Hi, an integrator wants a cantilever three-axis cartesian gantry from us. It moves parts between a conveyor and a row of pallets at one customer's site. Forklifts change the pallets from the front, so nothing may stand on the floor on that side. The load is 100 kg including the gripper. It has to cover 3,300 mm along the row, 650 to 1,650 mm out from the middle of its supports, with the tool face anywhere from 650 to 1,500 mm above the floor. They want 1.4 m/s on both level axes, 1.0 m/s vertically, and parts put down within 1 mm.

The hall is dry and fenced. Crane rails hang at 3,900 mm, the concrete floor is up to 10 mm out of level, and their lift truck takes 800 kg, so no single lift may be heavier. The gripper bolts to an ISO 9409-1-125-6-M10 face: six M10 on a 125 circle, an 80 H7 recess and a 10 mm dowel. It also needs 6 bar air and a signal cable. The integrator brings the control cabinet, on 400 V three-phase. Stops are category 1 to EN 60204-1, and a raised load must stay up when the power fails.

Count on 25 a year, and expect the next site to ask for another length. Making one should cost us under €40,000 without the cabinet. We're an ordinary machine builder: lathes, mills up to portal size, grinding, sheet-metal work, welding and painting in house, with suppliers for castings, forgings, extrusions, mouldings, gears, heat treatment and plating.

**Design reasoning**

**What the reach does to the frame**

The working loads come from the masses. With the payload, I budget 830 kg moving along the row, 340 kg moving outward and 213 kg moving vertically. At full reach the gravity moment about the supports is (340 kg × 1.87 m + 200 kg of arm × 0.87 m) × 9.81 = 8 kN m. Braking the outward axis at its peak force adds 2.95 kN × 1.94 m = 5.7 kN m, and braking the ram's descent at its peak force adds (4.7 − 2.1) kN × 1.87 m = 4.9 kN m. I design for the sum, 18.6 kN m, which travels along the row with the carriage.

**Two columns behind the work**

One central column would leave the floor freest. But it would also see 830 kg at 1.65 m to either side, another 13 kN m that changes sign on every trip. Two columns 3,214 mm apart avoid that. Each is a welded box, 386 × 456 mm.

The machine's weight cannot hold the arm. About 1,970 kg, payload included, acting 255 mm from the foot's front edge gives 4.9 kN m against 8. So each foot has four M16 chemical anchors, in rows 458 mm apart. If one column takes everything, 18.6 / 0.458 = 41 kN falls on two anchors, about 20 kN each. Eight levelling screws per foot and a 25 mm grout gap absorb the uneven floor.

**A closed beam, because the load twists it**

The beam is a 381 × 215.9 mm hollow section with a 9.5 mm wall, 4,390 mm long. An open section of the same wall and developed width has about 1/580 of its torsional stiffness. Under the payload alone it would let the tool drop about 100 mm. The closed tube twists 0.18 mm at the tool, at mid-span. Nine diaphragms keep its section square.

The arm is a 266.7 × 209.6 mm tube with a 7.9 mm wall. Payload deflection over its free 1,562 mm is 981 × 1,562³ / (3 × 210,000 × 7.66×10⁷) = 0.08 mm. At peak vertical drive force its stress is 10.6 kN m × 133 mm / 7.66×10⁷ mm⁴ = 18 MPa. Stiffness sizes both tubes, not strength.

The cost aim settles the material and process. Steel tube can be sawn to the next site's length, while a casting would need a new pattern for a few frames a year.

**One ram, beside the arm**

The ram has to rise past the arm. Passing through it would split the arm in two, so the ram runs on the arm's side face, 380 mm from the arm's centre. That adds 213 × 9.81 × 0.38 = 0.8 kN m of torsion, which a closed tube carries easily. A telescopic ram would save height, but a single 1,770 mm ram peaks at 3.49 m, under the crane rails. So I keep one slide and one drive.

**Rack drives**

A ball screw fails on the long axis. At 40 mm lead it needs 2,100 rpm, and a 40 mm screw 4 m long whirls near 700 rpm even with fixed ends. Module 3 helical racks suit all three axes. One 20-tooth pinion design travels 200 mm a turn, and all three gearboxes share a 115 mm frame, which also serves the cost aim.

- **Along the row (X):** 3 kW at 3,000 rpm through 7:1 gives 1.43 m/s. Peak force is 5,980 N, or 6.5 m/s² on 830 kg plus 97 kg for the rotor's inertia. Rated force is 1,990 N.
- **Outward (Y):** 1.5 kW at 6,000 rpm through 14:1 gives 1.43 m/s. Peak force is 2,950 N, or 7.7 m/s² on 340 kg plus 41 kg for the rotor's inertia. Rated force is 985 N.
- **Vertical (Z):** 3 kW through 10:1 gives 1.0 m/s. Holding 213 kg takes 2,090 N against 2,790 N rated. The 20 N m motor brake gives 200 N m at the pinion, where the load needs 67.

**Guides and their seats**

The X carriage runs on size 35 rails 343 mm apart, with six roller blocks. The 8 kN m moment puts 8 / 0.343 / 3 = 7.8 kN on a block, and weight adds 1.4 kN. The dynamic rating is 74 kN. Y and Z use four ball blocks each, sizes 30 and 25.

The tube walls are not flat enough for rails. Flat bars are welded on, the weldment is stress relieved, and the rail and rack seats are then milled in one setting. One rail is set to a straightedge, the other rail and the rack are clocked from it, and all are pinned near their ends. This saves milling shoulders, but between the pins only screw friction holds a rail sideways. Whether it does so under peak braking has to be worked out before release.

The two carriage plates are 25 mm steel, ground on both faces. The risers between plate and blocks are ground as a set to ±0.005 mm, so that the blocks share the load. Each gearbox sits in a turned bell with slotted holes and a jack screw, which sets the pinion in mesh.

**Stopping before the ends**

Normal stops ramp down under power. Without power, the X brake absorbs 946 J at 4.4 kN in 215 mm, plus about 70 mm while it closes. So an end zone starts 350 mm before each buffer, where the safety controller watches speed. A 300 mm zone would leave only some 10 mm to spare. The speed limit in the zone allows for a brake with a fifth less torque, which needs 215 / 0.8 + 70 = 339 mm. Overtravel switches trip 10 mm before the buffers.

The polyurethane buffers are sized for that remainder, not a full-speed crash. At the ram's low end weight adds to the drive, so a shock absorber sits there. It sees 107 J from the ram, 99 J from the rotor and 6.8 kN × 23 mm = 156 J of push, 362 J against its 420 J rating. At the top end a polyurethane buffer gets 107 + 99 + 2.6 kN × 22 mm = 263 J at full speed, which takes at least 12 kN. Whether it and its stop bear that is still to be calculated.

**Sheet, cables and grease**

Trays and side covers are laser cut and bent, which needs no tooling at 25 a year. Ten lines start at a panel behind the right column and pass through closed energy chains. Power, encoder, switch and tool connectors have different threads, so none fits another kind's socket. On each carriage one lubricator and distributor feed the guide blocks. The ram's felt wheel has its own cartridge.

**Building and servicing it**

The columns are anchored and levelled first. Then come the beam, its rails, the X carriage, the arm, the second carriage and the ram. The drives are built on the bench and go in whole. An index plunger locks the ram while its motor is out.

**Check against the brief**

- **100 kg load:** met on drive force, 2,090 N of 2,790 N, and on static tube stress, 18 MPa of 355 MPa. Weld fatigue isn't shown and must be calculated for the site's duty. Guide and rack life are to be tested against the site's duty.
- **Clear floor in front:** met, only the feet touch the floor, and they end 255 mm from the supports' middle.
- **Row, 3,300 mm:** met, 3,650 mm between overtravel switches.
- **Reach, 650 to 1,650 mm:** met, 571 to 1,857 mm.
- **Tool height, 650 to 1,500 mm:** met, 548 to 1,668 mm.
- **Speeds:** met outside the end zones, 1.43 m/s level and 1.0 m/s vertically. With the row centred, the zones reach 165 mm into each end of it, and up to 261 mm into the range of reach and 238 mm into that of tool height, so cycle times must allow for their speed limit.
- **Crane rails at 3,900 mm:** met, 3,492 mm with the ram at its top buffer.
- **Lifts under 800 kg:** met by estimate. The beam with rails and trays is about 670 kg.
- **Floor 10 mm out of level:** met by the levelling screws, within the 25 mm grout gap.
- **Placing within 1 mm:** to be tested. Beam and arm tubes give about 0.3 mm under the payload; bearings, bracket and columns add to that.
- **Tool face, air, signals and 400 V:** met by six M10 on a 125 mm circle, a 10 mm hose, a 12-pole socket and 400 V motors. The 80 mm recess still needs its H7 tolerance, which the model lacks.
- **Stops and power failure:** the brake holds the load. Category 1 depends on the integrator's cabinet, and stopping distances are to be tested.
- **Another length next time:** met in the making, as tubes, bars and rails are cut to length. Stiffness must be worked out again for each span.
- **€40,000:** not costed, so parts and hours must be priced before release. Sawn tube, shared drive parts and untooled sheet serve it.

Known weak spots: a full-speed crash would bend the beam's stops, so safe ends at full speed are missed on both level axes. Before release, both need shock absorbers and stops that take full speed with the drive still pushing, and the anchors must be shown to hold the stopping force. Over a 50 mm stroke, X brings 946 + 5,980 × 0.05 = 1,245 J, which takes at least 25 kN, and Y brings 389 + 2,950 × 0.05 = 537 J, which takes at least 10.7 kN. On Y the drive's push and the rotor's inertia act back on the arm through its rack, so the feet feel only the braking of the 340 kg, 340 × 1.43² / (2 × 0.05) = 6,950 N. That puts 6.95 × 1.94 = 13.5 kN m on them besides the 8 kN m of gravity, 21.5 kN m in all, against the 18.6 kN m they are designed for. So stroke, stops and anchors have to be worked out together, and for X also the swing of the outstretched arm. The model doesn't have these yet: it still shows the polyurethane buffers and the stops that such a crash would bend. The modelled anchor studs end at floor level, so their length in the concrete must still be set. Anchor pull-out must be proven in each site's concrete, and the arm must not go on before the feet are anchored.

design.py (build123d, millimetres) builds the pieces and their assembly, and ends with product, the parts list, where each made piece names the folder of its shop programs. Its other words: bodies: what moves as one, the first standing still; joins: how the copies of a body hold; joints: a tree, each at 0 in the pose drawn; stops: copies that meet at the end of a range; couples: gears, screws, belts and cables; cables: drawn only; order: each copy with the way it comes from, and how far; show: about six seconds of the product at work; stands: false if it is held, hung or bolted down; mounted: what a wall, door or bench holds; yearly: how many are made in a year; spec: the ratings, loads, sizes and flows of such a product; drives: what moves each axis; tools: tool points with their payload; tolerances: datums, sizes and fits that matter, by piece. Part 1 of 4:

FILE: design.py
"""Cantilever three-axis Cartesian gantry: a steel beam on two columns, a cross arm and a ram, each driven by rack and pinion."""

import math
from collections import defaultdict
from contextlib import contextmanager
from dataclasses import dataclass, replace

from build123d import *


# ---------------------------------------------------------------- stock
SHEET, SKIRT_T, GAUGE, BRACKET_T = 1.9, 2.28, 3.04, 4.76
QUARTER, THREE_EIGHTHS, HALF, FIVE_EIGHTHS, THREE_QUARTERS, INCH = 6.35, 9.53, 12.7, 15.88, 19.05, 25.4
GROUND_T = 25  # inch plate, as ground
WELD_STOCK = 3.175  # on a weldment's seats, to mill away what welding and stress relief have warped
EDGE_BREAK = 0.3  # on cut edges within reach, where the piece is too large or too limp for the tumbler
STRIP_W, STRIP_T, STRIP_DROP = 31.75, 5, 5  # on beam and arm: two strips prop the rail pads over the tube's round corners, and two opposite balance the shrinkage of their welds
RACK_PAD_W, RACK_LAND = 38.1, 15  # the rack's pad, and what it stands out behind the rack

# ---------------------------------------------------------------- columns and seats
COLUMN_X, COLUMN_W, COLUMN_D, COLUMN_H = 1607, 386, 456, 1267
WEB_Y, WEB_W, CORNER_BAR_W, FOOT_BAND_H = 203, COLUMN_W - 2 * THREE_EIGHTHS, 34.925, 44.45
FOOT_W, FOOT_D, FOOT_R, FOOT_EAR, FOOT_RECESS, FOOT_Z, GROUT_HOLE = 486, 510, 30, 122, 14, 25, 80
STUD_X, STUD_Y, STUD_INNER, STUD_H = 219, 229, 146, 90
FOOT_TOP = FOOT_Z + THREE_QUARTERS
HEAD_W, HEAD_D, HEAD_Z = 586, 488, FOOT_TOP + COLUMN_H
HEAD_BAND_T, HEAD_BAND_H = 15.875, 34.925
CHEEK_TOP_W, CHEEK_LOW_W, CHEEK_KNEE, CHEEK_H = 580, 478, 24, 140
SEAT_X, SEAT_W, SEAT_H, SEAT_L, SEAT_Z = 218, 133.35, 69.85, 484, HEAD_Z + FIVE_EIGHTHS
SEAT_STUD_X, SEAT_STUD_Y, SEAT_STUD_L = 36, 222, 125
SEAT_CHEEK_L, SEAT_CHEEK_H, SEAT_CHEEK_FORK = 62, 62, 12
RUNNER_W, RUNNER_Y = 50.8, 176

# ---------------------------------------------------------------- racks and pinions
MODULE, TEETH, FELT_TEETH, RACK_PITCH, PRESSURE_ANGLE, BACKLASH = 3, 20, 18, 10, 20, 0.15
HELIX = math.degrees(math.acos(math.pi * MODULE / RACK_PITCH))  # 19 deg 32 min
PITCH_R, FELT_R = (n * RACK_PITCH / math.tau for n in (TEETH, FELT_TEETH))
RACK_SIZE, RACK_HOLE_V, RACK_HOLE_PITCH = 29, 17, 125  # the trade's rack: its screws stand 9 from the back
RACK_BACK, RACK_LENGTH = RACK_SIZE - MODULE, 1500  # RACK_LENGTH: of the lengths in a matched set
PINION_W, PINION_L, PINION_LIFT, HUB_D, HUB_R, WASHER_D = 31, 50, 1, 50, 2, 42
SHAFT_D, KEY_W, KEY_H, KEY_L, KEY_SEAT, KEYWAY = 32, 10, 8, 40, 11, 19.3  # DIN 6885
FELT_W, FELT_LIFT, AXLE_D, AXLE_HEX, AXLE_TIP, AXLE_SHOULDER, AXLE_THREAD, AXLE_PORT, AXLE_OUTLET = 25, 2, 12, 28.575, -3, 27.5, 15.5, 42, 11
CLIP_D, CLIP_T, CLIP_W, CLIP_GROOVE = 9, 1.1, 0.7, 1.15  # DIN 6799

# ---------------------------------------------------------------- gearboxes and their bells
GEAR_D, GEAR_L, GEAR_PILOT, GEAR_CIRCLE, GEAR_FACE, ANGLE_AXIS = 115, 78, 80, 100, 56, 102
BELL_D, BELL_BORE, BELL_FLOOR, BELL_HOLE, LEAD_IN = 132, 118, 15, 137, 1
BELL_FLANGE_D, BELL_FLANGE_T, BELL_FLATS, BELL_SCREW, Y_BELL_SCREW, BELL_SLOT = 196, 10, 136, (35, 78), (56, 62), 15
SPUR_OFFSET, SPUR_RATIO, SPUR_PINION_R, SPUR_FROM, SPUR_TO, SPUR_CASE_TOP = 54, 2, 17.8, 82, 95, 124  # the Y gearbox's first stage, which sets its motor below the pinion
JACK_BAR, JACK_L, JACK_GAP, JACK_H = 19.05, 44, 6, 9
Y_DRIVE_RISE = 2  # the Y bell is this much shallower, since its pinion passes over the zone flags

# ---------------------------------------------------------------- the Y motor's steps, from its flange: stator, brake, neck and encoder cap
STATOR_END, SEAM_L, BRAKE_END, NECK_D, NECK_L, CAP_W = 94, 4, 126, 46, 8, 60
Y_SOCKET_Z, Y_SOCKET_PITCH, Y_SOCKET_H = 26, 30, 6  # encoder and power, side by side on top behind the ram

# ---------------------------------------------------------------- connectors: each kind of circuit has a thread of its own
POWER_M, ENCODER_M, TOOL_M, SIGNAL_M, PLUG_L = 23, 17, 16, 12, 58

# ---------------------------------------------------------------- grease for blocks and racks
FITTING_L, TUBE_D, TUBE_BEND, TUBE_HOLE = 16, 4, 14, 12
DISTRIBUTOR_L, DISTRIBUTOR_W, DISTRIBUTOR_H, OUTLETS, OUTLET_PITCH, OUTLET_Z, OUTLET_L = 95, 36, 20, 5, 15, 8, 12
X_DISTRIBUTOR, X_LUBRICATOR, Y_DISTRIBUTOR, Y_LUBRICATOR, Z_TUBE_U, Z_TUBE_V = 25, (-190, -82), -22, (262, 94), 70, 53

# ---------------------------------------------------------------- switches and junction boxes
SWITCH_L, SWITCH_W, SWITCH_H, SWITCH_PITCH, SWITCH_STAGGER, SWITCH_GAP = 32, 20, 8, 22, 36, 3
SWITCH_FACE = 6  # the sensing face lies this far ahead of the middle of the housing
END_ZONE, OVERTRAVEL = 350, 10  # the middle switch and the outer ones trip this far before the buffers touch
FLAG_W, FLAG_L, ZONE_FLAG_L = 12.7, OVERTRAVEL + 40, END_ZONE + 30
BOX_L, BOX_W, BOX_H, BOX_FLANGE, GLAND_X, GLAND_Z, GLAND_THREAD = 120, 72, 45, 54, 18, 27, 8
BOARD_W, BOARD_L, BOARD_T, SPACER_H, TERMINAL_PITCH, TERMINAL_Y = 66, 60, 1.6, 8, 10, 24


@dataclass(frozen=True)
class Guide:
    """A profile rail with its blocks (ISO 12090-1)."""
    width: float
    height: float
    screw: int
    pitch: float
    sink: float
    block_l: float
    block_w: float
    block_h: float
    holes_u: float
    holes_v: float
    thread_l: float


@dataclass(frozen=True)
class Motor:
    """A servo motor with a square flange (IEC 60072)."""
    flange: float
    circle: float
    pilot: float
    shaft_d: float
    shaft_l: float
    length: float
    screw: int


@dataclass(frozen=True)
class Slide:
    """One linear axis: u runs along it from the tube's end, v across, and w rises from the rail seats."""
    name: str
    length: float
    width: float
    depth: float
    wall: float
    corner: float
    pad_w: float
    pad_t: float
    guide: Guide
    rail_inset: float
    rail_from: float
    rail_l: float
    pad_l: float
    rack_from: float
    rack_l: int
    pitch_v: float
    carriage: float  # u of the carriage's middle as drawn; the sizes below are measured from there
    travel: tuple
    block_u: float
    block_rows: int
    drive_u: float
    felt_u: float
    switch_u: float
    switch_v: float
    motor: Motor
    ratio: int  # of the gearbox, without the spur stage of Y

    @property
    def rail_v(self):
        return self.width / 2 - self.rail_inset

    @property
    def back(self):
        return -self.pad_t - self.depth


# ---------------------------------------------------------------- the three axes
RAM_W, BRAKED_3KW = 190.5, Motor(130, 145, 110, 24, 50, 232, 8)
BEAM = Slide("X", length=4390, width=381, depth=215.9, wall=9.525, corner=19, pad_w=44.45, pad_t=12.3,
             guide=Guide(34, 31, 8, 40, 12, 138, 70, 55, 72, 50, 12), rail_inset=19, rail_from=-5, rail_l=4400, pad_l=4390,
             rack_from=20, rack_l=4350, pitch_v=88,
             carriage=435, travel=(-75, 3595), block_u=215, block_rows=3, drive_u=-234, felt_u=-130, switch_u=-130, switch_v=-40,
             motor=BRAKED_3KW, ratio=7)
ARM = Slide("Y", length=2335, width=266.7, depth=209.55, wall=7.938, corner=16, pad_w=38.1, pad_t=12.3,
            guide=Guide(28, 26, 8, 80, 12, 97, 60, 45, 40, 40, 10), rail_inset=16, rail_from=20, rail_l=1680, pad_l=1680,
            rack_from=0, rack_l=1730, pitch_v=19,
            carriage=220, travel=(-25, 1281), block_u=90, block_rows=2, drive_u=188, felt_u=88, switch_u=-80, switch_v=-45,
            motor=Motor(80, 90, 70, 19, 35, 158, 6), ratio=7)
RAM = Slide("Z", length=1770, width=RAM_W, depth=177.8, wall=5, corner=10, pad_w=28.575, pad_t=12.3,
            guide=Guide(23, 22, 6, 60, 9, 84, 48, 40, 35, 35, 8), rail_inset=12, rail_from=-9, rail_l=1800, pad_l=1800,
            rack_from=-9, rack_l=1730, pitch_v=-RAM_W / 2 - RACK_LAND - RACK_BACK,
            carriage=1495, travel=(-1100, 40), block_u=188, block_rows=2, drive_u=-362, felt_u=-130, switch_u=165, switch_v=20,
            motor=BRAKED_3KW, ratio=10)  # on every axis the blocks stay on their rails and the pinion in its rack with the buffers squeezed by 25
DIAPHRAGMS, DIAPHRAGM_HOLE, PLUG_WELD_D, PLUG_WELD_V, PLUG_WELD_SIDE = 9, 120, 16, (50, 155), 60
STOP_FOOT_L, STOP_FOOT_H, STOP_FOOT_TOP, STOP_FOOT_SCREWS = 60, 38.1, -STRIP_DROP - STRIP_W, (-18, 14)  # the beam's stops lie on its sides, under the upper strips
EAR_NECK, EAR_KNEE, EAR_TIP, EAR_TOP, EAR_CHIN = 214, 230, 282, -13, -54

# ---------------------------------------------------------------- carriages
DECK = 121  # from the rail seats to the outer face of both carriage plates
UNDER_DECK = DECK - GROUND_T
SKIRT_BEVEL, SKIRT_R, MILL_R, X_BUFFER_L, Y_BUFFER_L, RISER_LIP = 18, 3, 9, 45, 40, 5
RISER_BAND = 0.005  # plus or minus, on the height of the risers
X_HALF, X_PLATE_V, X_TONGUE_V, X_RISER = 315, 280, 131, (110, 76.2)
X_PLATE_U = X_HALF - THREE_QUARTERS
SHIM_L, SHIM_W, SHIM_T = 130, 20, SHEET  # between the X plate's left shoulders and the housings
X_SHIELD_IN, X_SHIELD_STEP, X_SHIELD_OUT = 140, 225, 318
X_SHIELD_TOP, X_SHIELD_WAIST, X_SHIELD_LOW, X_BUFFER = 118, 49, -55, (262, -28)
X_INNER_BUFFER, X_BUFFER_BLOCK = (-98, 60), (76, 63.5, 69.85)  # the second buffer of the left end
Y_HALF, Y_PLATE_U, Y_PLATE_V, Y_RISER = 155, 158, 232, (64, 66.675)
Y_TONGUE_U, Y_TONGUE_V, HORN_U, HORN_LOW, HORN_TOP, THROAT_U, NOTCH_U, NOTCH_V = 276, -150, 40, 282, 445, 167, 236, (245, 305)
Y_RELIEF_U, Y_RELIEF_V, Y_WEB_V, Y_WEB_H = 258, -66, 222, 140  # the tongue passes over the low gusset; webs tie the shields
Y_SHIELD_IN, Y_SHIELD_OUT, Y_SHIELD_BACK, Y_SHIELD_WAIST, Y_BUFFER = 150, 274, -63, 36, (184, -31)
Y_SHIELD_TOP, Y_SKIRT_BACK = DECK - SKIRT_T, 215
LEAD_HOLE, X_LEAD, Z_LEAD = 24, (-285, -48), (-52, 70)  # ways for the switch leads

# ---------------------------------------------------------------- arm bracket
ARM_U, BEARER_W, BEARER_H = 89, 50.8, 22.225  # ARM_U: the arm's rail seats, from the middle of the X carriage
BASE_U, BASE_V, BASE_NOTCH_U, BASE_NOTCH_V = (-280, 248), 295, -155, (-100, 175)
BASE_TOP, DOWEL_L, DOWEL_SEAT = DECK + GROUND_T, 32, 18
ARM_W = BASE_TOP + BEARER_H + STRIP_T + ARM.width / 2
UPRIGHT_L, UPRIGHT_H, REAR_UPRIGHT_H = 610, 299, 200
PACKER_L, PINION_BAY_L, PINION_BAY_H = BASE_V + UPRIGHT_L / 2, 16, 50  # the Y pinion enters the bay as the buffers give
GUSSET_W, GUSSET_H, GUSSET_TOP, GUSSET_KNEE, LOW_GUSSET_H, LOW_GUSSET_TOP = 125, 180, 45, 55, 86, 97
GUSSET_PITCH, REAR_GUSSET_V = 163, 278

# ---------------------------------------------------------------- ram
RAM_U, PLUG_PROUD = -22, 6  # RAM_U: from the middle of the Y carriage
RAM_FOOT_T = 18.7  # three-quarter plate, as milled
PLUG_GAP, SEAM_W, SEAM_H = 1.5, 16, 4  # plates in a tube's bore are cut to its measured size, less this gap and its seam
TOOL_D, TOOL_T, TOOL_BORE = 220, 25, 70
TOOL_PILOT, TOOL_PILOT_H, TOOL_OUTLET_U = 80, 6, 1700
TOOL_CIRCLE, TOOL_RECESS, TOOL_RECESS_H = 125, 80, 8  # ISO 9409-1-125-6-M10
STOP_V, STOP_W, STOP_H, STOP_L, Z_BUFFER_L = -37, 38.1, 44.45, 40, 40
BUFFER_BLOCK_L, BUFFER_BLOCK_U, PLUNGER_D, PLUNGER_THREAD = 60, 65, 12, 24
ABSORBER_M, ABSORBER_L, ABSORBER_STROKE, ABSORBER_CAP = 25, 140, 23, 9  # the shock absorber that catches the ram at the low end

# ---------------------------------------------------------------- trays and chains
BRACKET_W, X_BRACKET_W, BRACKET_R, TONGUE_L, TONGUE_T, TONGUE_HOLE, CHAIN_PLAY = 50, 90, 6.5, 80, 4, 60, 0.2
TRAY_R, TRAY_JOINT = 2.5, 0.5  # the level trays are made in lengths that are cut across the sheet, and meet over a bracket
X_TRAY_V, X_TRAY_W, X_TRAY_FROM, X_TRAY_L, X_BRACKET_PITCH = (325, 455), (-209, -154), -2, 1110, 860
Y_TRAY_V, Y_TRAY_W, Y_TRAY_FROM, Y_TRAY_L, Y_BRACKETS = (155, 210), (-221, -91), 37, 1180, (83, 613, 1180, 1690, 2203)
Z_TRAY_V, Z_TRAY_W, Z_TRAY_FROM, Z_TRAY_L, Z_BRACKETS = (93, 207), (-278, -230), -8, 1780, (150, 890, 1630)
X_CHAIN = dict(width=120, thick=35, radius=158, fixed=1810, moving=100)
Y_CHAIN = dict(width=120, thick=30, radius=131, fixed=750, moving=143)
Z_CHAIN = dict(width=70, thick=26, radius=63, fixed=640, moving=100)
Z_CHAIN_U, Z_CHAIN_V, CHAIN_PAD_T = 1664, 148, THREE_EIGHTHS
Z_GUIDE_FROM, Z_GUIDE_L, Z_GUIDE_D, Z_GUIDE_PLAY, Z_GUIDE_RIB_L = 1478, 264, 96, 8, 160  # the angle round the Z chain's hanging run
DUCT_U, DUCT_W, DUCT_RIM = -170, 70, 20  # the stepped bracket: its middle, inner width and depth
PANEL_W, PANEL_H, PANEL_Z, PANEL_Y, SOCKET_PITCH, SOCKET_ROWS, DROP_PITCH = 270, 120, 860, 330, 50, (255, 300), 25
LUG_T, LUG_R, LUG_L, TOOTHED_T = 1.1, 3.5, 22, 0.7  # earth lugs and their washers
POWER, FEEDBACK, SIGNAL, AIR, GREASE = "#d9701e plastic", "#3f8f4a plastic", "#58595b plastic", "#3a3b3d plastic", "#48494b plastic"
# name: diameter, sheath, socket in the panel, lane in the X chain, lane in the Y chain, u at which it leaves the Y chain
LINES = {"X power": (12, POWER, "Panel socket", -48, 0, 0), "X encoder": (8, FEEDBACK, "Encoder socket", -36, 0, 0), "X switches": (8, SIGNAL, "Signal socket", -26, 0, 0),
         "Z encoder": (8, FEEDBACK, "Encoder socket", -15, 45, -127), "Z power": (12, POWER, "Panel socket", -4.5, 32, -139),
         "Y power": (10, POWER, "Panel socket", 7, 18, -152), "Y encoder": (8, FEEDBACK, "Encoder socket", 17, 6, -163), "Y-Z switches": (8, SIGNAL, "Signal socket", 27, -5, -173),
         "tool signals": (8, SIGNAL, "Tool socket", 37, -17, -185), "tool air": (10, AIR, "Air coupling", 48, -29, -197)}

# ---------------------------------------------------------------- frames
UP = Vector(0, 0, 1)
SIDES = (-1, 1)
SEAT_TOP = SEAT_Z + SEAT_H
AX = Pos(-BEAM.length / 2, 0, SEAT_TOP + HALF - BEAM.back)
CX = AX * Pos(BEAM.carriage, 0, 0)
ACROSS = Plane.YZ.location  # stands a flat piece across an axis: its x, y and z become v, w and u
AY = CX * Pos(ARM_U, BASE_V - ARM.length, ARM_W) * ACROSS
CY = AY * Pos(ARM.carriage, 0, 0)
Z_ON_Y = Plane((RAM_U, 0, DECK + RAM.guide.block_h), (0, -1, 0), (0, 0, -1)).location
CZ = CY * Z_ON_Y
AZ = CZ * Pos(-RAM.carriage, 0, 0)
HERE = Location()


def point(frame, *xyz):
    return (frame * Pos(*xyz)).position


def heading(frame, way):
    return point(frame, *way) - frame.position


# ================================================================ holes
COARSE = {3: 0.5, 4: 0.7, 5: 0.8, 6: 1, 8: 1.25, 10: 1.5, 12: 1.75, 16: 2}
CLEARANCE = {3: 3.4, 4: 4.5, 5: 5.5, 6: 6.6, 8: 9, 10: 11, 12: 13.5, 16: 17.5}  # ISO 273
COUNTERBORE = {3: 6, 6: 11, 8: 15, 10: 18, 12: 20, 16: 26}  # DIN 974-1
POINT_SLOPE = 0.3  # height of a 118 degree drill point, in diameters


@dataclass(frozen=True)
class Holes:
    """Like holes: their mouths, the way in, and what is cut there."""
    points: list
    d: float
    depth: float
    along: tuple = (0, 0, -1)
    screw: int = 0
    pitch: float = 0
    blind: bool = False
    reamed: bool = False
    sink: float = 0
    countersunk: bool = False
    lead_in: float = 0

    def moved(self, frame):
        return replace(self, points=[point(frame, *p) for p in self.points], along=tuple(heading(frame, self.along)))


def clear(screw, points, depth, **more):
    return Holes(points, CLEARANCE[screw], depth, screw=screw, **more)


def tapped(screw, points, depth, pitch=0, **more):
    return Holes(points, screw, depth, screw=screw, pitch=pitch or COARSE[screw], **more)


def reamed(d, points, depth, lead_in=0.5, **more):
    return Holes(points, d, depth, reamed=True, lead_in=lead_in, **more)


def under(holes, frame, depth, blind=False):
    """The tapped holes that take the screws of a piece which lies at frame."""
    mouths = [Vector(p) + Vector(holes.along) * holes.depth for p in holes.points]
    return tapped(holes.screw, mouths, depth, along=holes.along, blind=blind).moved(frame)


def four(x, y, z):
    return [(i * x, j * y, z) for i in SIDES for j in SIDES]


def ring(circle, count, z, start=45):
    return [Vector(circle / 2, 0, z).rotate(Axis.Z, start + 360 * k / count) for k in range(count)]


def turned(outline):
    """Half a section, in (radius, height), to revolve about Z."""
    with BuildSketch(Plane.XZ) as half:
        Polygon(*outline, align=None)
    return half.sketch


def hole_shape(holes):
    r = holes.d / 2
    outline = [(0, 0), (r, 0)]
    if holes.sink:
        wide = COUNTERBORE[holes.screw] / 2
        mouth = [(wide + holes.lead_in, 0), (wide, holes.lead_in)] if holes.lead_in else [(wide, 0)]
        outline = [(0, 0), *mouth, (wide, holes.sink), (r, holes.sink)]
    elif holes.countersunk or holes.lead_in:
        wide = 1.12 * holes.screw if holes.countersunk else r + holes.lead_in  # ISO 10642
        outline = [(0, 0), (wide, 0), (r, wide - r)]
    outline.append((r, holes.depth))
    floor = holes.depth
    if holes.blind and holes.pitch:
        r, floor = r - holes.pitch / 2, floor + 3 * holes.pitch
        outline += [(r, holes.depth), (r, floor)]
    outline.append((0, floor + holes.blind * 2 * r * POINT_SLOPE))
    return Solid.revolve(turned(outline).face(), 360, Axis.Z)


def drill(*tables):
    """Cuts the holes into the part that is being built."""
    for holes in tables:
        shape = hole_shape(holes)
        with Locations(*[Plane(p, z_dir=holes.along) for p in holes.points]):
            add(shape, mode=Mode.SUBTRACT)


# ================================================================ common forms
ON_BASE = (Align.CENTER, Align.CENTER, Align.MIN)
HANGING = (Align.CENTER, Align.CENTER, Align.MAX)


def outline_of(corners):
    """A face from corners (x, y) or (x, y, radius)."""
    if sum(a[0] * b[1] - a[1] * b[0] for a, b in zip(corners, corners[1:] + corners[:1])) < 0:
        corners = corners[::-1]
    with BuildSketch() as face:
        Polygon(*[c[:2] for c in corners], align=None)
        for c in corners:
            if len(c) == 3:
                fillet(face.vertices().sort_by_distance((c[0], c[1], 0))[0], c[2])
    return face.sketch


def mirrored(half):
    return half + [(-c[0], *c[1:]) for c in half[::-1]]


def oblong(width, height, *radius):
    return mirrored([(width / 2, -height / 2, *radius), (width / 2, height / 2, *radius)])


def plate(corners, thickness, holes=(), openings=(), broken=False):
    """A flat piece on z = 0; openings are round: (x, y, diameter)."""
    with BuildPart() as piece:
        extrude(outline_of(corners), thickness)
        for x, y, d in openings:
            with Locations((x, y)):
                Hole(d / 2)
        if broken:
            chamfer(piece.faces().filter_by(Axis.Z).edges(), EDGE_BREAK)
        drill(*holes)
    return piece.part


def bar(length, width, height, holes=(), broken=False):
    """A sawn flat on z = 0, centred, along x."""
    with BuildPart() as piece:
        Box(length, width, height, align=ON_BASE)
        if broken:
            chamfer(piece.edges(), EDGE_BREAK)
        drill(*holes)
    return piece.part


def beside(line, distance):
    """The open polygon that runs at this distance to the left of line."""
    lefts = [(Vector(b) - Vector(a)).normalized().rotate(Axis.Z, 90) for a, b in zip(line, line[1:])]
    return [tuple(Vector(p) + (a + b) * (distance / (1 + a.dot(b))))[:2] for p, a, b in zip(line, lefts[:1] + lefts, lefts + lefts[-1:])]


@dataclass(frozen=True)
class Fold:
    """Bent sheet of one section: line is one face in (y, z), the metal lies to its left, and it is centred along x."""
    line: list
    thickness: float
    radius: float
    length: float


def folded(fold, holes=(), window=None, broken=False):
    line, near, far = fold.line, list(fold.line), beside(fold.line, fold.thickness)
    for k in range(1, len(line) - 1):
        left = (Vector(line[k]) - Vector(line[k - 1])).cross(Vector(line[k + 1]) - Vector(line[k])).Z > 0
        near[k] += (fold.radius + fold.thickness * left,)
        far[k] += (fold.radius + fold.thickness * (not left),)
    with BuildPart() as piece:
        extrude(Plane.YZ * outline_of(near + far[::-1]), fold.length / 2, both=True)
        if broken:
            rims = [piece.faces().sort_by_distance((Vector(0, *near[k]) + Vector(0, *far[k])) / 2)[0] for k in (0, -1)]
            cut = [edge for face in [*rims, *piece.faces().filter_by(Axis.X)] for edge in face.edges()]
            chamfer([edge for edge in cut if not math.isclose(edge.length, fold.thickness, abs_tol=0.01)], EDGE_BREAK)
        if window:
            at, *sizes = window
            extrude(at * outline_of(oblong(*sizes)), fold.thickness, mode=Mode.SUBTRACT)
        drill(*holes)
    return piece.part


# ================================================================ columns
ANCHOR_HOLES = clear(16, four(STUD_X, STUD_Y, THREE_QUARTERS), THREE_QUARTERS)
LEVELLING_HOLES = tapped(16, four(STUD_X, STUD_INNER, THREE_QUARTERS) + four(STUD_INNER, STUD_Y, THREE_QUARTERS), THREE_QUARTERS)
HEAD_HOLES = tapped(16, [p for s in SIDES for p in four(SEAT_X + s * SEAT_STUD_X, SEAT_STUD_Y, FIVE_EIGHTHS)], FIVE_EIGHTHS)
SEAT_HOLES = Holes(four(SEAT_STUD_Y, SEAT_STUD_X, 0), 18.5, HALF, along=(0, 0, 1))


def make_foot_plate():
    x, y, root = FOOT_W / 2, FOOT_D / 2, FOOT_EAR - FOOT_RECESS
    corner = [(x - FOOT_RECESS, root, 10), (x, FOOT_EAR, 10), (x, y, FOOT_R), (FOOT_EAR, y, 10), (root, y - FOOT_RECESS, 10)]
    return plate(mirrored([(a, -b, r) for a, b, r in corner[::-1]] + corner), THREE_QUARTERS, [ANCHOR_HOLES, LEVELLING_HOLES], [(0, 0, GROUT_HOLE)], broken=True)  # vent and grout hole


def make_column_side():
    return plate(oblong(COLUMN_H, COLUMN_D), THREE_EIGHTHS, broken=True)


def make_column_web():
    return plate(oblong(COLUMN_H, WEB_W), QUARTER)


def make_corner_bar():
    return bar(COLUMN_H, CORNER_BAR_W, QUARTER)


def make_foot_band():
    return bar(COLUMN_D, QUARTER, FOOT_BAND_H)


def make_head_plate():
    return plate(oblong(HEAD_W, HEAD_D, 3), FIVE_EIGHTHS, [HEAD_HOLES], broken=True)


def make_head_band():
    return bar(HEAD_W, HEAD_BAND_T, HEAD_BAND_H, broken=True)


def make_head_cheek():
    return plate(mirrored([(CHEEK_LOW_W / 2, -CHEEK_H, 3), (CHEEK_TOP_W / 2, -CHEEK_KNEE), (CHEEK_TOP_W / 2, 0)]), THREE_EIGHTHS, broken=True)


def make_beam_seat():
    with BuildPart() as piece:
        Box(SEAT_L, SEAT_W, SEAT_H, align=ON_BASE)
        with Locations((0, 0, HALF)):
            Box(SEAT_L, SEAT_W - 2 * HALF, SEAT_H, align=ON_BASE, mode=Mode.SUBTRACT)
        chamfer(piece.faces().filter_by(Axis.X).edges(), EDGE_BREAK)
        drill(SEAT_HOLES)
    return piece.part


def make_seat_cheek():
    h = SEAT_CHEEK_H / 2
    return plate([(0, -h), (SEAT_CHEEK_L, -h, 6), (SEAT_CHEEK_L - SEAT_CHEEK_FORK, 0, 20), (SEAT_CHEEK_L, h, 6), (0, h)], QUARTER)


def make_beam_runner():
    return bar(HEAD_W, RUNNER_W, HALF, broken=True)


# ================================================================ guides and racks (bought)
def rail_holes(slide):
    guide = slide.guide
    count = int((slide.rail_l - 30) // guide.pitch) + 1
    first = (slide.rail_l - (count - 1) * guide.pitch) / 2
    return clear(guide.screw, [(first + k * guide.pitch, 0, guide.height) for k in range(count)], guide.height, sink=guide.sink)


def rail_dowels(slide):
    """One near each end, reamed into the pad once the rail has been set straight"""
    first, *_, last = rail_holes(slide).points
    return reamed(8, [(u - s * slide.guide.pitch / 2, v, w) for s, (u, v, w) in zip(SIDES, (first, last))], slide.guide.height)


def rail_places(slide):
    return [Pos(slide.rail_from, s * slide.rail_v, 0) for s in SIDES]


def rail_section(guide, play=0.0):
    w, h = guide.width / 2 + play, guide.height
    return Plane.YZ * outline_of(mirrored([(w, 0), (w, 0.3 * h), (w - 4, 0.45 * h), (w - 4, 0.6 * h), (w, 0.75 * h), (w, h - 3), (w - 3, h + play)]))


def make_rail(slide):
    with BuildPart() as piece:
        extrude(rail_section(slide.guide), slide.rail_l)
        drill(rail_holes(slide), rail_dowels(slide))
    return piece.part


def block_holes(guide):
    return tapped(guide.screw, four(guide.holes_u / 2, guide.holes_v / 2, guide.block_h), guide.thread_l)


def grease_port(guide):
    return tapped(6, [(guide.block_l / 2, 0, (guide.height + guide.block_h) / 2 - 1)], 8, along=(-1, 0, 0), blind=True)


def block_places(slide):
    """Row by row, with the grease ports toward the carriage's middle."""
    rows = [slide.block_u * (2 * k / (slide.block_rows - 1) - 1) for k in range(slide.block_rows)]
    return [Pos(u, s * slide.rail_v, 0) * Rot(0, 0, 180 * (u > 0)) for u in rows for s in SIDES]


def make_block(guide):
    with BuildPart() as piece:
        with Locations((0, 0, 6)):
            Box(guide.block_l - 28, guide.block_w, guide.block_h - 6, align=ON_BASE)
            Box(guide.block_l, guide.block_w - 2, guide.block_h - 8, align=ON_BASE)  # return caps with wipers
        extrude(rail_section(guide, 0.04), guide.block_l, both=True, mode=Mode.SUBTRACT)
        drill(block_holes(guide), grease_port(guide))
    return piece.part


def rack_holes(length):
    return clear(8, [((k + 0.5) * RACK_HOLE_PITCH, RACK_HOLE_V, RACK_SIZE) for k in range(round(length / RACK_HOLE_PITCH))], RACK_SIZE, sink=9)


def rack_dowels(length):
    """One near each end of each length, between two screws, reamed into the pad once the rack has been set."""
    ends = [k * RACK_LENGTH for k in range(round(length / RACK_LENGTH))] + [RACK_HOLE_PITCH * round(length / RACK_HOLE_PITCH)]
    return reamed(8, [(end - s * RACK_HOLE_PITCH, RACK_HOLE_V, RACK_SIZE) for pair in zip(ends, ends[1:]) for s, end in zip(SIDES, pair)], RACK_SIZE)


def rack_place(slide):
    return Pos(slide.rack_from, slide.pitch_v, 0)


FLANK_SLOPE = math.tan(math.radians(PRESSURE_ANGLE)) / math.cos(math.radians(HELIX))
HELIX_SLOPE = math.tan(math.radians(HELIX))


def make_rack(length):
    """Right-hand teeth toward -y, the pitch line on y = 0."""
    tip, root = RACK_PITCH / 4 + MODULE * FLANK_SLOPE, RACK_PITCH / 4 - 1.25 * MODULE * FLANK_SLOPE
    gap = [(-tip, -MODULE), (-root, 1.25 * MODULE), (root, 1.25 * MODULE), (tip, -MODULE)]
    teeth = [(k * RACK_PITCH + x - HELIX_SLOPE * RACK_SIZE / 2, y) for k in range(-1, length // RACK_PITCH + 2) for x, y in gap]
    with BuildPart() as piece:
        extrude(outline_of(teeth + [(teeth[-1][0], RACK_BACK), (teeth[0][0], RACK_BACK)]), RACK_SIZE * math.hypot(1, HELIX_SLOPE), dir=Vector(HELIX_SLOPE, 0, 1).normalized())
        Box(length, 4 * RACK_SIZE, 4 * RACK_SIZE, align=(Align.MIN, Align.CENTER, Align.CENTER), mode=Mode.INTERSECT)
        drill(rack_holes(length), rack_dowels(length))
    return piece.part


# ================================================================ pinions and lubrication
def helical_wheel(teeth, width):
    """Left-hand involute teeth; at z = 0 one of them points along +x."""
    pitch_r = teeth * RACK_PITCH / math.tau
    base, root, tip = pitch_r / math.hypot(1, FLANK_SLOPE), pitch_r - 1.25 * MODULE, pitch_r + MODULE

    def involute(r):
        angle = math.acos(base / max(r, base))
        return math.tan(angle) - angle

    def flank(r, tooth, side):
        angle = math.tau * tooth / teeth + side * ((RACK_PITCH / 2 - BACKLASH) / (2 * pitch_r) + involute(pitch_r) - involute(r))
        return r * math.cos(angle), r * math.sin(angle)

    radii = [base + (tip - base) * (k / 5) ** 1.5 for k in range(6)]
    with BuildSketch() as section:
        with BuildLine():
            for tooth in range(teeth):
                for side in SIDES:
                    Line(flank(root, tooth, side), flank(base, tooth, side))
                    Spline(*[flank(r, tooth, side) for r in radii])
                ThreePointArc(flank(tip, tooth, -1), flank(tip, tooth, 0), flank(tip, tooth, 1))
                ThreePointArc(flank(root, tooth, 1), flank(root, tooth + 0.5, 0), flank(root, tooth + 1, -1))
        make_face()
    return Solid.extrude_linear_with_rotation(section.face(), (0, 0, 0), (0, 0, width), -math.degrees(width * HELIX_SLOPE / pitch_r))


def in_mesh(slide, u, radius, lift):
    """Where a wheel stands on its carriage, turned so that a tooth lies in a gap of the rack."""
    ahead = ((lift - RACK_SIZE / 2) * HELIX_SLOPE + slide.rack_from - slide.carriage - u) % RACK_PITCH
    return Pos(u, slide.pitch_v - radius, lift) * Rot(0, 0, 90 - math.degrees(ahead / radius))


def make_pinion():
    bore, hub = SHAFT_D / 2, HUB_D / 2
    with BuildPart() as piece:
        add(helical_wheel(TEETH, PINION_W))
        revolve(turned([(0, PINION_W), (hub, PINION_W), (hub, PINION_L - LEAD_IN), (hub - LEAD_IN, PINION_L), (0, PINION_L)]))
        fillet(piece.edges().filter_by(GeomType.CIRCLE).sort_by_distance((hub, 0, PINION_W))[0], HUB_R)
        revolve(turned([(0, 0), (bore, 0), (bore, PINION_L - LEAD_IN), (bore + LEAD_IN, PINION_L), (0, PINION_L)]), mode=Mode.SUBTRACT)
        Box(KEYWAY, KEY_W, PINION_L, align=(Align.MIN, Align.CENTER, Align.MIN), mode=Mode.SUBTRACT)
    return piece.part


WASHER_HOLE = clear(12, [(0, 0, 0)], THREE_EIGHTHS, along=(0, 0, 1), countersunk=True)


def make_pinion_washer():
    with BuildPart() as piece:
        Cylinder(WASHER_D / 2, THREE_EIGHTHS, align=ON_BASE)
        drill(WASHER_HOLE)
    return piece.part


def make_key():
    with BuildPart() as piece:
        with BuildSketch(Plane.YZ.offset(KEY_SEAT)):
            SlotOverall(KEY_L, KEY_W, rotation=90)
        extrude(amount=KEY_H)
    return piece.part


def make_felt_pinion():
    with BuildPart() as piece:
        add(helical_wheel(FELT_TEETH, FELT_W))
        Hole(AXLE_D / 2)
    return piece.part


JOURNAL_D = AXLE_D - 0.08


def axle_holes(seat):
    """The thread that holds the axle, and the grease way: up the journal and out under the felt. A long axle is fed from the side, a short one from its tip."""
    side_fed = seat > AXLE_PORT
    holes = [Holes([(0, 0, AXLE_TIP)], 5, (AXLE_PORT if side_fed else AXLE_OUTLET) + 2.5 - AXLE_TIP, along=(0, 0, 1), blind=True),
             tapped(6, [(0, 0, AXLE_TIP)], 10, along=(0, 0, 1)),
             Holes([(AXLE_D / 2, 0, AXLE_OUTLET)], 3, AXLE_D, along=(-1, 0, 0)), tapped(8, [(0, 0, seat)], AXLE_THREAD, blind=True)]
    return holes + side_fed * [tapped(6, [(0, AXLE_HEX / 2, AXLE_PORT)], 12, along=(0, -1, 0), blind=True)]


def axle_screw(slide):
    """Through the carriage plate, so that the axle can be turned to aim its grease port."""
    return clear(8, [(slide.felt_u, slide.pitch_v - FELT_R, Z_DECK if slide is RAM else DECK)], GROUND_T, sink=8.5, lead_in=EDGE_BREAK)


def make_felt_axle(seat):
    r = JOURNAL_D / 2
    with BuildPart() as piece:
        revolve(turned([(0, AXLE_TIP), (r - 0.5, AXLE_TIP), (r, AXLE_TIP + 0.5), (r, CLIP_W), (CLIP_D / 2, CLIP_W), (CLIP_D / 2, CLIP_W + CLIP_GROOVE), (r, CLIP_W + CLIP_GROOVE),
                        (r, seat), (0, seat)]))
        with BuildSketch(Plane.XY.offset(AXLE_SHOULDER)):
            RegularPolygon(AXLE_HEX / 2, 6, major_radius=False)
        extrude(amount=seat - AXLE_SHOULDER)
        drill(*axle_holes(seat))
    return piece.part


def make_lubricator():
    with BuildPart() as piece:
        revolve(turned([(1, -8), (3, -8), (3, 0), (6, 0), (6, 22), (12, 22), (22, 32), (22, 72), (18, 72), (18, 78), (0, 78), (0, 30), (1, 30)]))
    return piece.part


def make_grease_fitting():
    with BuildPart() as piece:
        revolve(turned([(0, -6), (3, -6), (3, 0), (4.8, 0), (4.8, FITTING_L), (0, FITTING_L)]))
        with BuildSketch():
            RegularPolygon(5, 6, major_radius=False)
        extrude(amount=6)
        revolve(turned([(0, -6), (1, -6), (1, 6), (TUBE_D / 2, 6), (TUBE_D / 2, FITTING_L), (0, FITTING_L)]), mode=Mode.SUBTRACT)
    return piece.part


DISTRIBUTOR_SCREWS = clear(5, [(s * (DISTRIBUTOR_L / 2 - 7), s * 11, DISTRIBUTOR_H) for s in SIDES], DISTRIBUTOR_H)
X_DISTRIBUTOR_AT = Pos(X_DISTRIBUTOR, 0, UNDER_DECK) * Rot(0, 180, 0)
Y_DISTRIBUTOR_AT = Pos(Y_DISTRIBUTOR, 0, UNDER_DECK) * Rot(180, 0, 0)


def outlet_x(k):
    return (k - OUTLETS // 2) * OUTLET_PITCH


def make_distributor():
    """A progressive distributor with push-in fittings: the inlet at +x, and outlets along both sides."""
    ports = [Plane((outlet_x(k), s * DISTRIBUTOR_W / 2, OUTLET_Z), z_dir=(0, s, 0)) for k in range(OUTLETS) for s in SIDES]
    with BuildPart() as piece:
        Box(DISTRIBUTOR_L, DISTRIBUTOR_W, DISTRIBUTOR_H, align=ON_BASE)
        with Locations(*ports, Plane((DISTRIBUTOR_L / 2, 0, OUTLET_Z), z_dir=(1, 0, 0))):
            Cylinder(5, OUTLET_L, align=ON_BASE)
            Cylinder(TUBE_D / 2, OUTLET_L, align=ON_BASE, mode=Mode.SUBTRACT)
        drill(DISTRIBUTOR_SCREWS)
    return piece.part


def feed_hole(spot):
    """Through a carriage plate: the lubricator screws in from outside, and the distributor's feed from inside."""
    return tapped(6, [(*spot, DECK)], GROUND_T)


# ================================================================ drives
GEAR_SCREWS = clear(10, ring(GEAR_CIRCLE, 4, GEAR_FACE - BELL_FLOOR), BELL_FLOOR, along=(0, 0, 1))
SHAFT_THREAD = tapped(12, [(0, 0, PINION_LIFT + 0.5 - GEAR_FACE)], 28, along=(0, 0, 1))  # DIN 332-2
CLAMP_SCREW = clear(6, [(19, 25, -20)], 25, along=(0, -1, 0), sink=17)
CLAMP_THREAD = under(CLAMP_SCREW, HERE, 22)
Y_DECK, Z_DECK = DECK - Y_DRIVE_RISE, RAM.guide.block_h + GROUND_T
JACK_SCREWS = clear(6, [(s * 14, 0, JACK_BAR) for s in SIDES], JACK_BAR)
JACK_THREAD = tapped(8, [(0, -JACK_BAR / 2, JACK_H)], JACK_BAR, along=(0, 1, 0))


def drive_place(slide):
    return Pos(slide.drive_u, slide.pitch_v - PITCH_R, Y_DRIVE_RISE if slide is ARM else 0)


def jack_place(deck):
    return Pos(0, -BELL_FLANGE_D / 2 - JACK_GAP - JACK_BAR / 2, deck)


def bell_screws(slide, deck):
    """They stand where a straight driver passes the motor."""
    return clear(10, four(*(Y_BELL_SCREW if slide is ARM else BELL_SCREW), deck + BELL_FLANGE_T), BELL_FLANGE_T)


def bell_profiles(deck):
    """Outside and inside, each from the floor up to the flange."""
    floor, top, pilot, bore, wall, rim = GEAR_FACE - BELL_FLOOR, deck + BELL_FLANGE_T, GEAR_PILOT / 2, BELL_BORE / 2, BELL_D / 2, BELL_FLANGE_D / 2
    return ([(wall - LEAD_IN, floor), (wall, floor + LEAD_IN), (wall, deck), (rim, deck), (rim, top)],
            [(pilot, floor), (pilot, GEAR_FACE - 0.5), (pilot + 0.5, GEAR_FACE), (bore, GEAR_FACE), (bore, top - LEAD_IN), (bore + LEAD_IN, top)])


def make_bell(slide, deck):
    """Carries the gearbox through the carriage plate; its slots let the pinion be set 2 either way in the rack."""
    outside, inside = bell_profiles(deck)
    with BuildPart() as piece:
        revolve(turned(outside + inside[::-1]))
        Box(BELL_FLATS, 2 * BELL_FLANGE_D, 2 * DECK, align=ON_BASE, mode=Mode.INTERSECT)
        with BuildSketch(Plane.XY.offset(deck)):
            with Locations(*[p[:2] for p in bell_screws(slide, deck).points]):
                SlotOverall(BELL_SLOT, CLEARANCE[10], rotation=90)
        extrude(amount=BELL_FLANGE_T, mode=Mode.SUBTRACT)
        drill(GEAR_SCREWS)
    return piece.part


def make_jack_block():
    return bar(JACK_L, JACK_BAR, JACK_BAR, [JACK_SCREWS, JACK_THREAD])


def motor_place(slide):
    """The motor's flange, from the gearbox's output face."""
    adapter = slide.motor.shaft_l - 2
    if slide is RAM:
        return Plane((-GEAR_D / 2 - adapter, 0, ANGLE_AXIS), (0, 0, -1), (-1, 0, 0)).location
    if slide is ARM:
        return Pos(0, -SPUR_OFFSET, SPUR_CASE_TOP) * Rot(0, 0, 180)
    return Pos(0, 0, GEAR_L + adapter) * Rot(0, 0, 90)


def motor_screws(motor):
    return clear(motor.screw, ring(motor.circle, 4, 12), 12)


def key_hole(motor):
    """In the adapter's wall, over the screw of the clamping hub."""
    face = motor.flange / 2
    return tapped(12, [(x, face, z) for x, _, z in CLAMP_SCREW.points], face - 16, along=(0, -1, 0))


def gearbox_holes(slide):
    at = motor_place(slide)
    return [under(GEAR_SCREWS, Pos(0, 0, -GEAR_FACE), 18), under(motor_screws(slide.motor), at, 2.5 * slide.motor.screw), key_hole(slide.motor).moved(at)]


def carrier_room(top):
    return turned([(0, -4), (20.03, -4), (20.03, 22), (47, 22), (47, top), (0, top)])


def make_gearbox(slide):
    motor, at = slide.motor, motor_place(slide)
    with BuildPart() as piece:
        Cylinder(GEAR_PILOT / 2 - 0.015, 4, align=HANGING)
        Cylinder(GEAR_D / 2 - 0.5, GEAR_L, align=ON_BASE)
        if slide is RAM:
            extrude(Pos(0, 0, ANGLE_AXIS) * outline_of(oblong(GEAR_D, GEAR_D, 12)), GEAR_D / 2, both=True)  # bevel stage
        extrude(at * outline_of(oblong(motor.flange, motor.flange, 8)), 2 - motor.shaft_l)  # motor adapter
        revolve(carrier_room(135 if slide is RAM else 66), mode=Mode.SUBTRACT)
        with Locations(at):
            for radius, depth in ((motor.pilot / 2, 5), (35, motor.shaft_l + 2), (15.03, motor.shaft_l + 20)):
                Cylinder(radius, depth, align=HANGING, mode=Mode.SUBTRACT)
        drill(*gearbox_holes(slide))
    return piece.part


def make_y_gearbox():
    """The planetary stage, and on it the case of the spur stage, which takes the motor."""
    motor, at, half = ARM.motor, motor_place(ARM), ARM.motor.flange / 2
    hub, floor, wheel = SPUR_TO - SPUR_CASE_TOP, SPUR_FROM - SPUR_CASE_TOP, SPUR_RATIO * SPUR_PINION_R + 1.5
    with BuildPart() as piece:
        Cylinder(GEAR_PILOT / 2 - 0.015, 4, align=HANGING)
        Cylinder(GEAR_D / 2 - 0.5, GEAR_L, align=ON_BASE)
        extrude(Pos(0, 0, GEAR_L) * outline_of(mirrored([(half, -SPUR_OFFSET - half, 8), (half, half, 30)])), SPUR_CASE_TOP - GEAR_L)
        revolve(carrier_room(66), mode=Mode.SUBTRACT)
        revolve(turned([(0, 66), (15.03, 66), (15.03, SPUR_FROM), (wheel, SPUR_FROM), (wheel, SPUR_TO), (0, SPUR_TO)]), mode=Mode.SUBTRACT)
        revolve(at * turned([(0, 0), (motor.pilot / 2, 0), (motor.pilot / 2, -5), (27.03, -5), (27.03, -12), (31, -12), (31, hub), (SPUR_PINION_R + 1.5, hub), (SPUR_PINION_R + 1.5, floor), (0, floor)]),
                Axis(at), mode=Mode.SUBTRACT)
        drill(*gearbox_holes(ARM))
    return piece.part


def make_y_gearbox_sun():
    """The spur wheel with the sun on its shaft, from the gearbox's output face."""
    wheel = SPUR_RATIO * SPUR_PINION_R
    with BuildPart() as piece:
        revolve(turned([(0, 37), (10, 37), (10, 65), (15, 65), (15, SPUR_FROM + 0.1), (wheel, SPUR_FROM + 0.1), (wheel, SPUR_TO - 1), (15, SPUR_TO - 1), (15, SPUR_TO - 0.1), (0, SPUR_TO - 0.1)]))
    return piece.part

def make_gearbox_output(slide):
    """Keyed shaft and planet carrier, from the gearbox's output face."""
    end, shoulder = PINION_LIFT + 0.5 - GEAR_FACE, PINION_LIFT + PINION_L - GEAR_FACE
    inner = [(15, 62), (15, ANGLE_AXIS - 30), (30, ANGLE_AXIS - 30), (15, ANGLE_AXIS - 15), (0, ANGLE_AXIS - 15)] if slide is RAM else [(10.5, 62), (10.5, 36), (0, 36)]
    r = SHAFT_D / 2 - 0.005
    with BuildPart() as piece:
        revolve(turned([(0, end), (r - LEAD_IN, end), (r, end + LEAD_IN), (r, shoulder), (20, shoulder), (20, 22.1), (45, 22.1), (45, 62)] + inner))
        with Locations((0, 0, shoulder - PINION_L / 2)):
            add(make_key(), mode=Mode.SUBTRACT)
        drill(SHAFT_THREAD)
    return piece.part


def make_gearbox_input(slide):
    """Clamping hub with the sun, spur or bevel pinion, from the motor's flange."""
    bore, floor, apex, spur = slide.motor.shaft_d / 2, -slide.motor.shaft_l - 0.9, 2 - slide.motor.shaft_l - GEAR_D / 2, SPUR_FROM - SPUR_CASE_TOP + 0.1
    neck = SPUR_TO - SPUR_CASE_TOP + 0.1 if slide is ARM else floor - 1
    nose = {"X": [(15, neck), (15, neck - 9), (10, neck - 9), (10, neck - 37), (0, neck - 37)], "Y": [(SPUR_PINION_R, neck), (SPUR_PINION_R, spur), (0, spur)],
            "Z": [(15, neck), (15, apex + 30), (29.5, apex + 30), (14.5, apex + 15), (0, apex + 15)]}[slide.name]
    with BuildPart() as piece:
        revolve(turned([(0, floor), (bore, floor), (bore, -7), (27, -7), (27, neck)] + nose))
        Box(30, 1.5, 27 if slide is ARM else 35, align=(Align.MIN, Align.CENTER, Align.MAX), mode=Mode.SUBTRACT)  # clamping slit
        drill(CLAMP_SCREW, CLAMP_THREAD)
    return piece.part


def socket_places(motor):
    """The mouths of the encoder and the power socket. They face the flange, or on the Y motor upward."""
    if motor is ARM.motor:
        return [Plane((-s * Y_SOCKET_PITCH / 2, -motor.flange / 2 - Y_SOCKET_H, Y_SOCKET_Z), z_dir=(0, -1, 0)).location for s in SIDES]
    return [Pos(s * 20, motor.flange / 2 + 24, motor.length - 46) * Rot(180, 0, 0) for s in SIDES]


def rotor_room(motor):
    cap, bore = motor.length - 30, motor.flange / 4 + 1
    return turned([(0, -4), (15.03, -4), (15.03, 20), (bore, 20), (bore, cap - 20), (10.03, cap - 20), (10.03, cap + 12), (0, cap + 12)])


def make_motor(motor):
    """Stator housing with the encoder cap, the spring brake and two angled sockets."""
    cap = motor.length - 30
    with BuildPart() as piece:
        Cylinder(motor.pilot / 2 - 0.015, 3.5, align=HANGING)
        extrude(outline_of(oblong(motor.flange, motor.flange, 6)), 12)
        with BuildSketch():
            Rectangle(motor.flange - 4, motor.flange - 4)
            Rectangle(motor.circle - 19, motor.circle - 19, rotation=45, mode=Mode.INTERSECT)
        extrude(amount=cap)
        with BuildSketch():
            Rectangle(motor.flange - 16, motor.flange - 16)
            Rectangle(motor.circle - 21, motor.circle - 21, rotation=45, mode=Mode.INTERSECT)
        extrude(amount=motor.length)
        chamfer(piece.edges().group_by(Axis.Z)[-1], 3)
        for at, thread in zip(socket_places(motor), (ENCODER_M, POWER_M)):
            with Locations(at):
                Cylinder(thread / 2, 12, align=ON_BASE)
                with Locations((0, 13, -14)):
                    Box(thread + 3, 52, 28)
        revolve(rotor_room(motor), mode=Mode.SUBTRACT)
        drill(motor_screws(motor))
    return piece.part


def make_y_motor():
    """Stator and brake housings with a seam between them, a neck, the smaller encoder cap, and two straight sockets."""
    motor = ARM.motor
    with BuildPart() as piece:
        Cylinder(motor.pilot / 2 - 0.015, 3.5, align=HANGING)
        extrude(outline_of(oblong(motor.flange, motor.flange, 6)), 12)
        Cylinder(motor.pilot / 2, BRAKE_END, align=ON_BASE)
        Cylinder(NECK_D / 2, BRAKE_END + NECK_L, align=ON_BASE)
        for start, end in ((0, STATOR_END), (STATOR_END + SEAM_L, BRAKE_END)):
            with BuildSketch(Plane.XY.offset(start)):
                Rectangle(motor.flange, motor.flange)
                Rectangle(motor.circle - 12, motor.circle - 12, rotation=45, mode=Mode.INTERSECT)
            extrude(amount=end - start)
        with BuildSketch(Plane.XY.offset(BRAKE_END + NECK_L)):
            RectangleRounded(CAP_W, CAP_W, 10)
        extrude(amount=motor.length - BRAKE_END - NECK_L)
        chamfer(piece.edges().group_by(Axis.Z)[-1], 3)
        for at, thread in zip(socket_places(motor), (ENCODER_M, POWER_M)):
            with Locations(at):
                Cylinder(thread / 2, 12, align=ON_BASE)
                Box(Y_SOCKET_PITCH, Y_SOCKET_PITCH, Y_SOCKET_H, align=HANGING)
        revolve(rotor_room(motor), mode=Mode.SUBTRACT)
        drill(motor_screws(motor))
    return piece.part


def make_rotor(motor):
    r, cap, core = motor.shaft_d / 2, motor.length - 30, motor.flange / 4
    with BuildPart() as piece:
        revolve(turned([(0, -motor.shaft_l), (r - LEAD_IN, -motor.shaft_l), (r, LEAD_IN - motor.shaft_l), (r, -3), (15, -3), (15, 20.1),
                        (core, 20.1), (core, cap - 20.1), (10, cap - 20.1), (10, cap + 10), (0, cap + 10)]))
    return piece.part


def make_plug(thread):
    r = thread / 2
    with BuildPart() as piece:
        revolve(turned([(0, 13), (r, 13), (r, 0), (r + 2.5, 0), (r + 2.5, 20), (r + 1, 22), (r + 1, 48), (r - 2.5, PLUG_L), (0, PLUG_L)]))
    return piece.part


# ================================================================ switches and junction boxes
SWITCH_SCREWS = clear(3, [(s * 5.5, -8, -SWITCH_H) for s in SIDES], SWITCH_H, along=(0, 0, 1), sink=3.2)
SWITCH_LANES = [Pos(k * SWITCH_PITCH, -SWITCH_STAGGER * (k == 0), 0) for k in (-1, 0, 1)]  # no two sensing faces are nearer than two widths


def switch_place(slide):
    return Pos(slide.switch_u, slide.switch_v, SWITCH_GAP + SWITCH_H) * Rot(0, 0, 90 if slide is ARM else -90)


def switch_bracket(slide):
    """Its fold, its own screws, and the threads for the three switches."""
    top = (slide.guide.block_h if slide is RAM else UNDER_DECK) - switch_place(slide).position.Z - GAUGE
    return (Fold([(-20 - SWITCH_STAGGER, 0), (30, 0), (30, top), (62, top)], GAUGE, 3, 3 * SWITCH_PITCH),
            clear(5, [(s * 20, 52, top) for s in SIDES], GAUGE, along=(0, 0, 1)), [under(SWITCH_SCREWS, lane, GAUGE) for lane in SWITCH_LANES])


def make_switch_bracket(slide):
    fold, screws, threads = switch_bracket(slide)
    return folded(fold, [screws, *threads])


def make_switch():
    with BuildPart() as piece:
        Box(SWITCH_W, SWITCH_L, SWITCH_H, align=HANGING)
        fillet(piece.edges().filter_by(Axis.Z), 1.5)
        drill(SWITCH_SCREWS)
    return piece.part


def flag_places(slide, zone):
    """The flags at the low and the high end: long ones for the middle switch, or short ones for the two overtravel switches."""
    switches = sorted((point(switch_place(slide) * lane, 0, SWITCH_FACE, 0) for lane in SWITCH_LANES), key=lambda p: -p.Y)
    beyond = ZONE_FLAG_L / 2 - END_ZONE if zone else FLAG_L / 2 - OVERTRAVEL
    return [Pos(slide.carriage + switch.X + end + s * beyond, switch.Y, -slide.pad_t)
            for s, end, switch in zip(SIDES, slide.travel, switches[1:2] * 2 if zone else switches[::2])]


def make_flag(length):
    """A bar, welded to the tube, which thus lies three ranges from the switches. Its top is milled with the rail seats, which sets the switches' gap."""
    return bar(length, FLAG_W, FLAG_W)


BOX = Fold([(-BOX_L / 2, BOX_H), (-BOX_L / 2, 0), (BOX_L / 2, 0), (BOX_L / 2, BOX_H)], BRACKET_T, BRACKET_R, BOX_W)
BOX_SCREWS = clear(5, [(0, s * 15, BRACKET_T) for s in SIDES], BRACKET_T)
BOARD_Z = BRACKET_T + SPACER_H
BOARD_HOLES = Holes([(s * 28, y, BOARD_T) for s in SIDES for y in (-12, 24)], 3.2, BOARD_T, screw=3)
SPACER_HOLES = under(BOARD_HOLES, Pos(0, 0, BRACKET_T), BRACKET_T)
LEAD_GLANDS = tapped(20, [(s * GLAND_X, -BOX_L / 2, GLAND_Z) for s in SIDES], BRACKET_T, 1.5, along=(0, 1, 0))  # EN 60423
TRUNK_GLAND = tapped(20, [(0, BOX_L / 2, GLAND_Z)], BRACKET_T, 1.5, along=(0, -1, 0))
COVER = Fold(mirrored([(-BOX_FLANGE, 0), (-BOX_W / 2 - 0.5, 0), (-BOX_W / 2 - 0.5, BOX_H + 0.8)]), 1.52, 1.5, BOX_L)
COVER_SCREWS = clear(4, four(35, BOX_FLANGE - 6.5, COVER.thickness), COVER.thickness)
X_BOX = Pos(-150, 127, 0) * Rot(0, 180, 0)  # on the rear upright
Y_BOX = Pos(218, 170, 0) * Rot(0, 180, 0)  # on the back of the Y plate


def box_threads(at, depth, blind=False):
    return [under(BOX_SCREWS, at, depth, blind), under(COVER_SCREWS, at * Rot(0, 0, 90), depth, blind)]


def make_junction_box():
    return folded(BOX, [BOX_SCREWS, SPACER_HOLES, LEAD_GLANDS, TRUNK_GLAND])


def make_box_cover():
    return folded(COVER, [COVER_SCREWS])


def make_switch_board():
    return plate(oblong(BOARD_W, BOARD_L), BOARD_T, [BOARD_HOLES])


LEAD_WAYS = ring(7, 3, 0, 90)


def make_gland(bores):
    """M20 x 1.5, the thread toward -z; without bores it is a blanking plug."""
    with BuildPart() as piece:
        revolve(turned([(0, -GLAND_THREAD), (10, -GLAND_THREAD), (10, 0)] + ([(11, 0), (11, 17), (8, 22), (0, 22)] if bores else [(0, 0)])))
        with BuildSketch():
            RegularPolygon(12, 6, major_radius=False)
        extrude(amount=5)
        for centre, d in bores:
            with Locations(centre):
                Hole(d / 2)
    return piece.part


def make_grommet():
    with BuildPart() as piece:
        revolve(turned([(5.5, 2), (11, 2), (11, 0), (8, 0), (8, -GAUGE), (9, -GAUGE), (7.5, -GAUGE - 2), (5.5, -GAUGE - 2)]))
    return piece.part


def make_bulkhead(across):
    """A panel socket or air coupling: the mating end toward +z, the line from -z."""
    r = across / 2
    with BuildPart() as piece:
        revolve(turned([(0, -8), (4, -8), (6.5, -10), (6.5, -14), (10, -14), (10, 0), (r, 0), (r, 18), (r - 2, 18), (r - 2, 6), (0, 6)]))
        with BuildSketch():
            RegularPolygon(12, 6, major_radius=False)
        extrude(amount=4)
    return piece.part


# ================================================================ trays and chains
def loop_reach(chain):
    return chain["radius"] + chain["thick"] / 2


def over_tray(chain):
    return loop_reach(chain) + CHAIN_PLAY + TONGUE_T


def chain_screws(chain, side):
    """In the end bracket in the tray (-1), or in the tongue at the carriage (1)."""
    x, z = (chain["fixed"], -loop_reach(chain) - CHAIN_PLAY) if side < 0 else (chain["moving"], loop_reach(chain) - TONGUE_T)
    return clear(5, [(x + TONGUE_HOLE, s * chain["width"] / 4, z) for s in SIDES], TONGUE_T, along=(0, 0, side), countersunk=side < 0)


def tie_slots(chain, run):
    """The comb to which the cables are tied where they leave the chain."""
    with BuildSketch() as slots:
        with Locations((run + TONGUE_HOLE / 2, 0)), GridLocations(0, 11, 1, chain["width"] // 12):
            SlotOverall(24, 4)
    return slots.sketch


def make_chain(chain):
    radius, half = chain["radius"], chain["thick"] / 2

    def band(reach):
        with BuildSketch(Plane.XZ) as section:
            with BuildLine():
                for r in (radius - reach, radius + reach):
                    ThreePointArc((0, -r), (-r, 0), (0, r))
                for side, run in zip(SIDES, (chain["fixed"], chain["moving"])):
                    Polyline((0, side * (radius - reach)), (run, side * (radius - reach)), (run, side * (radius + reach)), (0, side * (radius + reach)))
            make_face()
        return section.sketch

    with BuildPart() as piece:
        extrude(band(half), chain["width"] / 2, both=True)
        extrude(band(half - TONGUE_T), chain["width"] / 2 - TONGUE_T, both=True, mode=Mode.SUBTRACT)
        with Locations((chain["moving"] + TONGUE_L / 2, 0, loop_reach(chain))):
            Box(TONGUE_L, chain["width"], TONGUE_T, align=HANGING)
        extrude(tie_slots(chain, chain["moving"]), loop_reach(chain), mode=Mode.SUBTRACT)
        drill(chain_screws(chain, 1))
    return piece.part
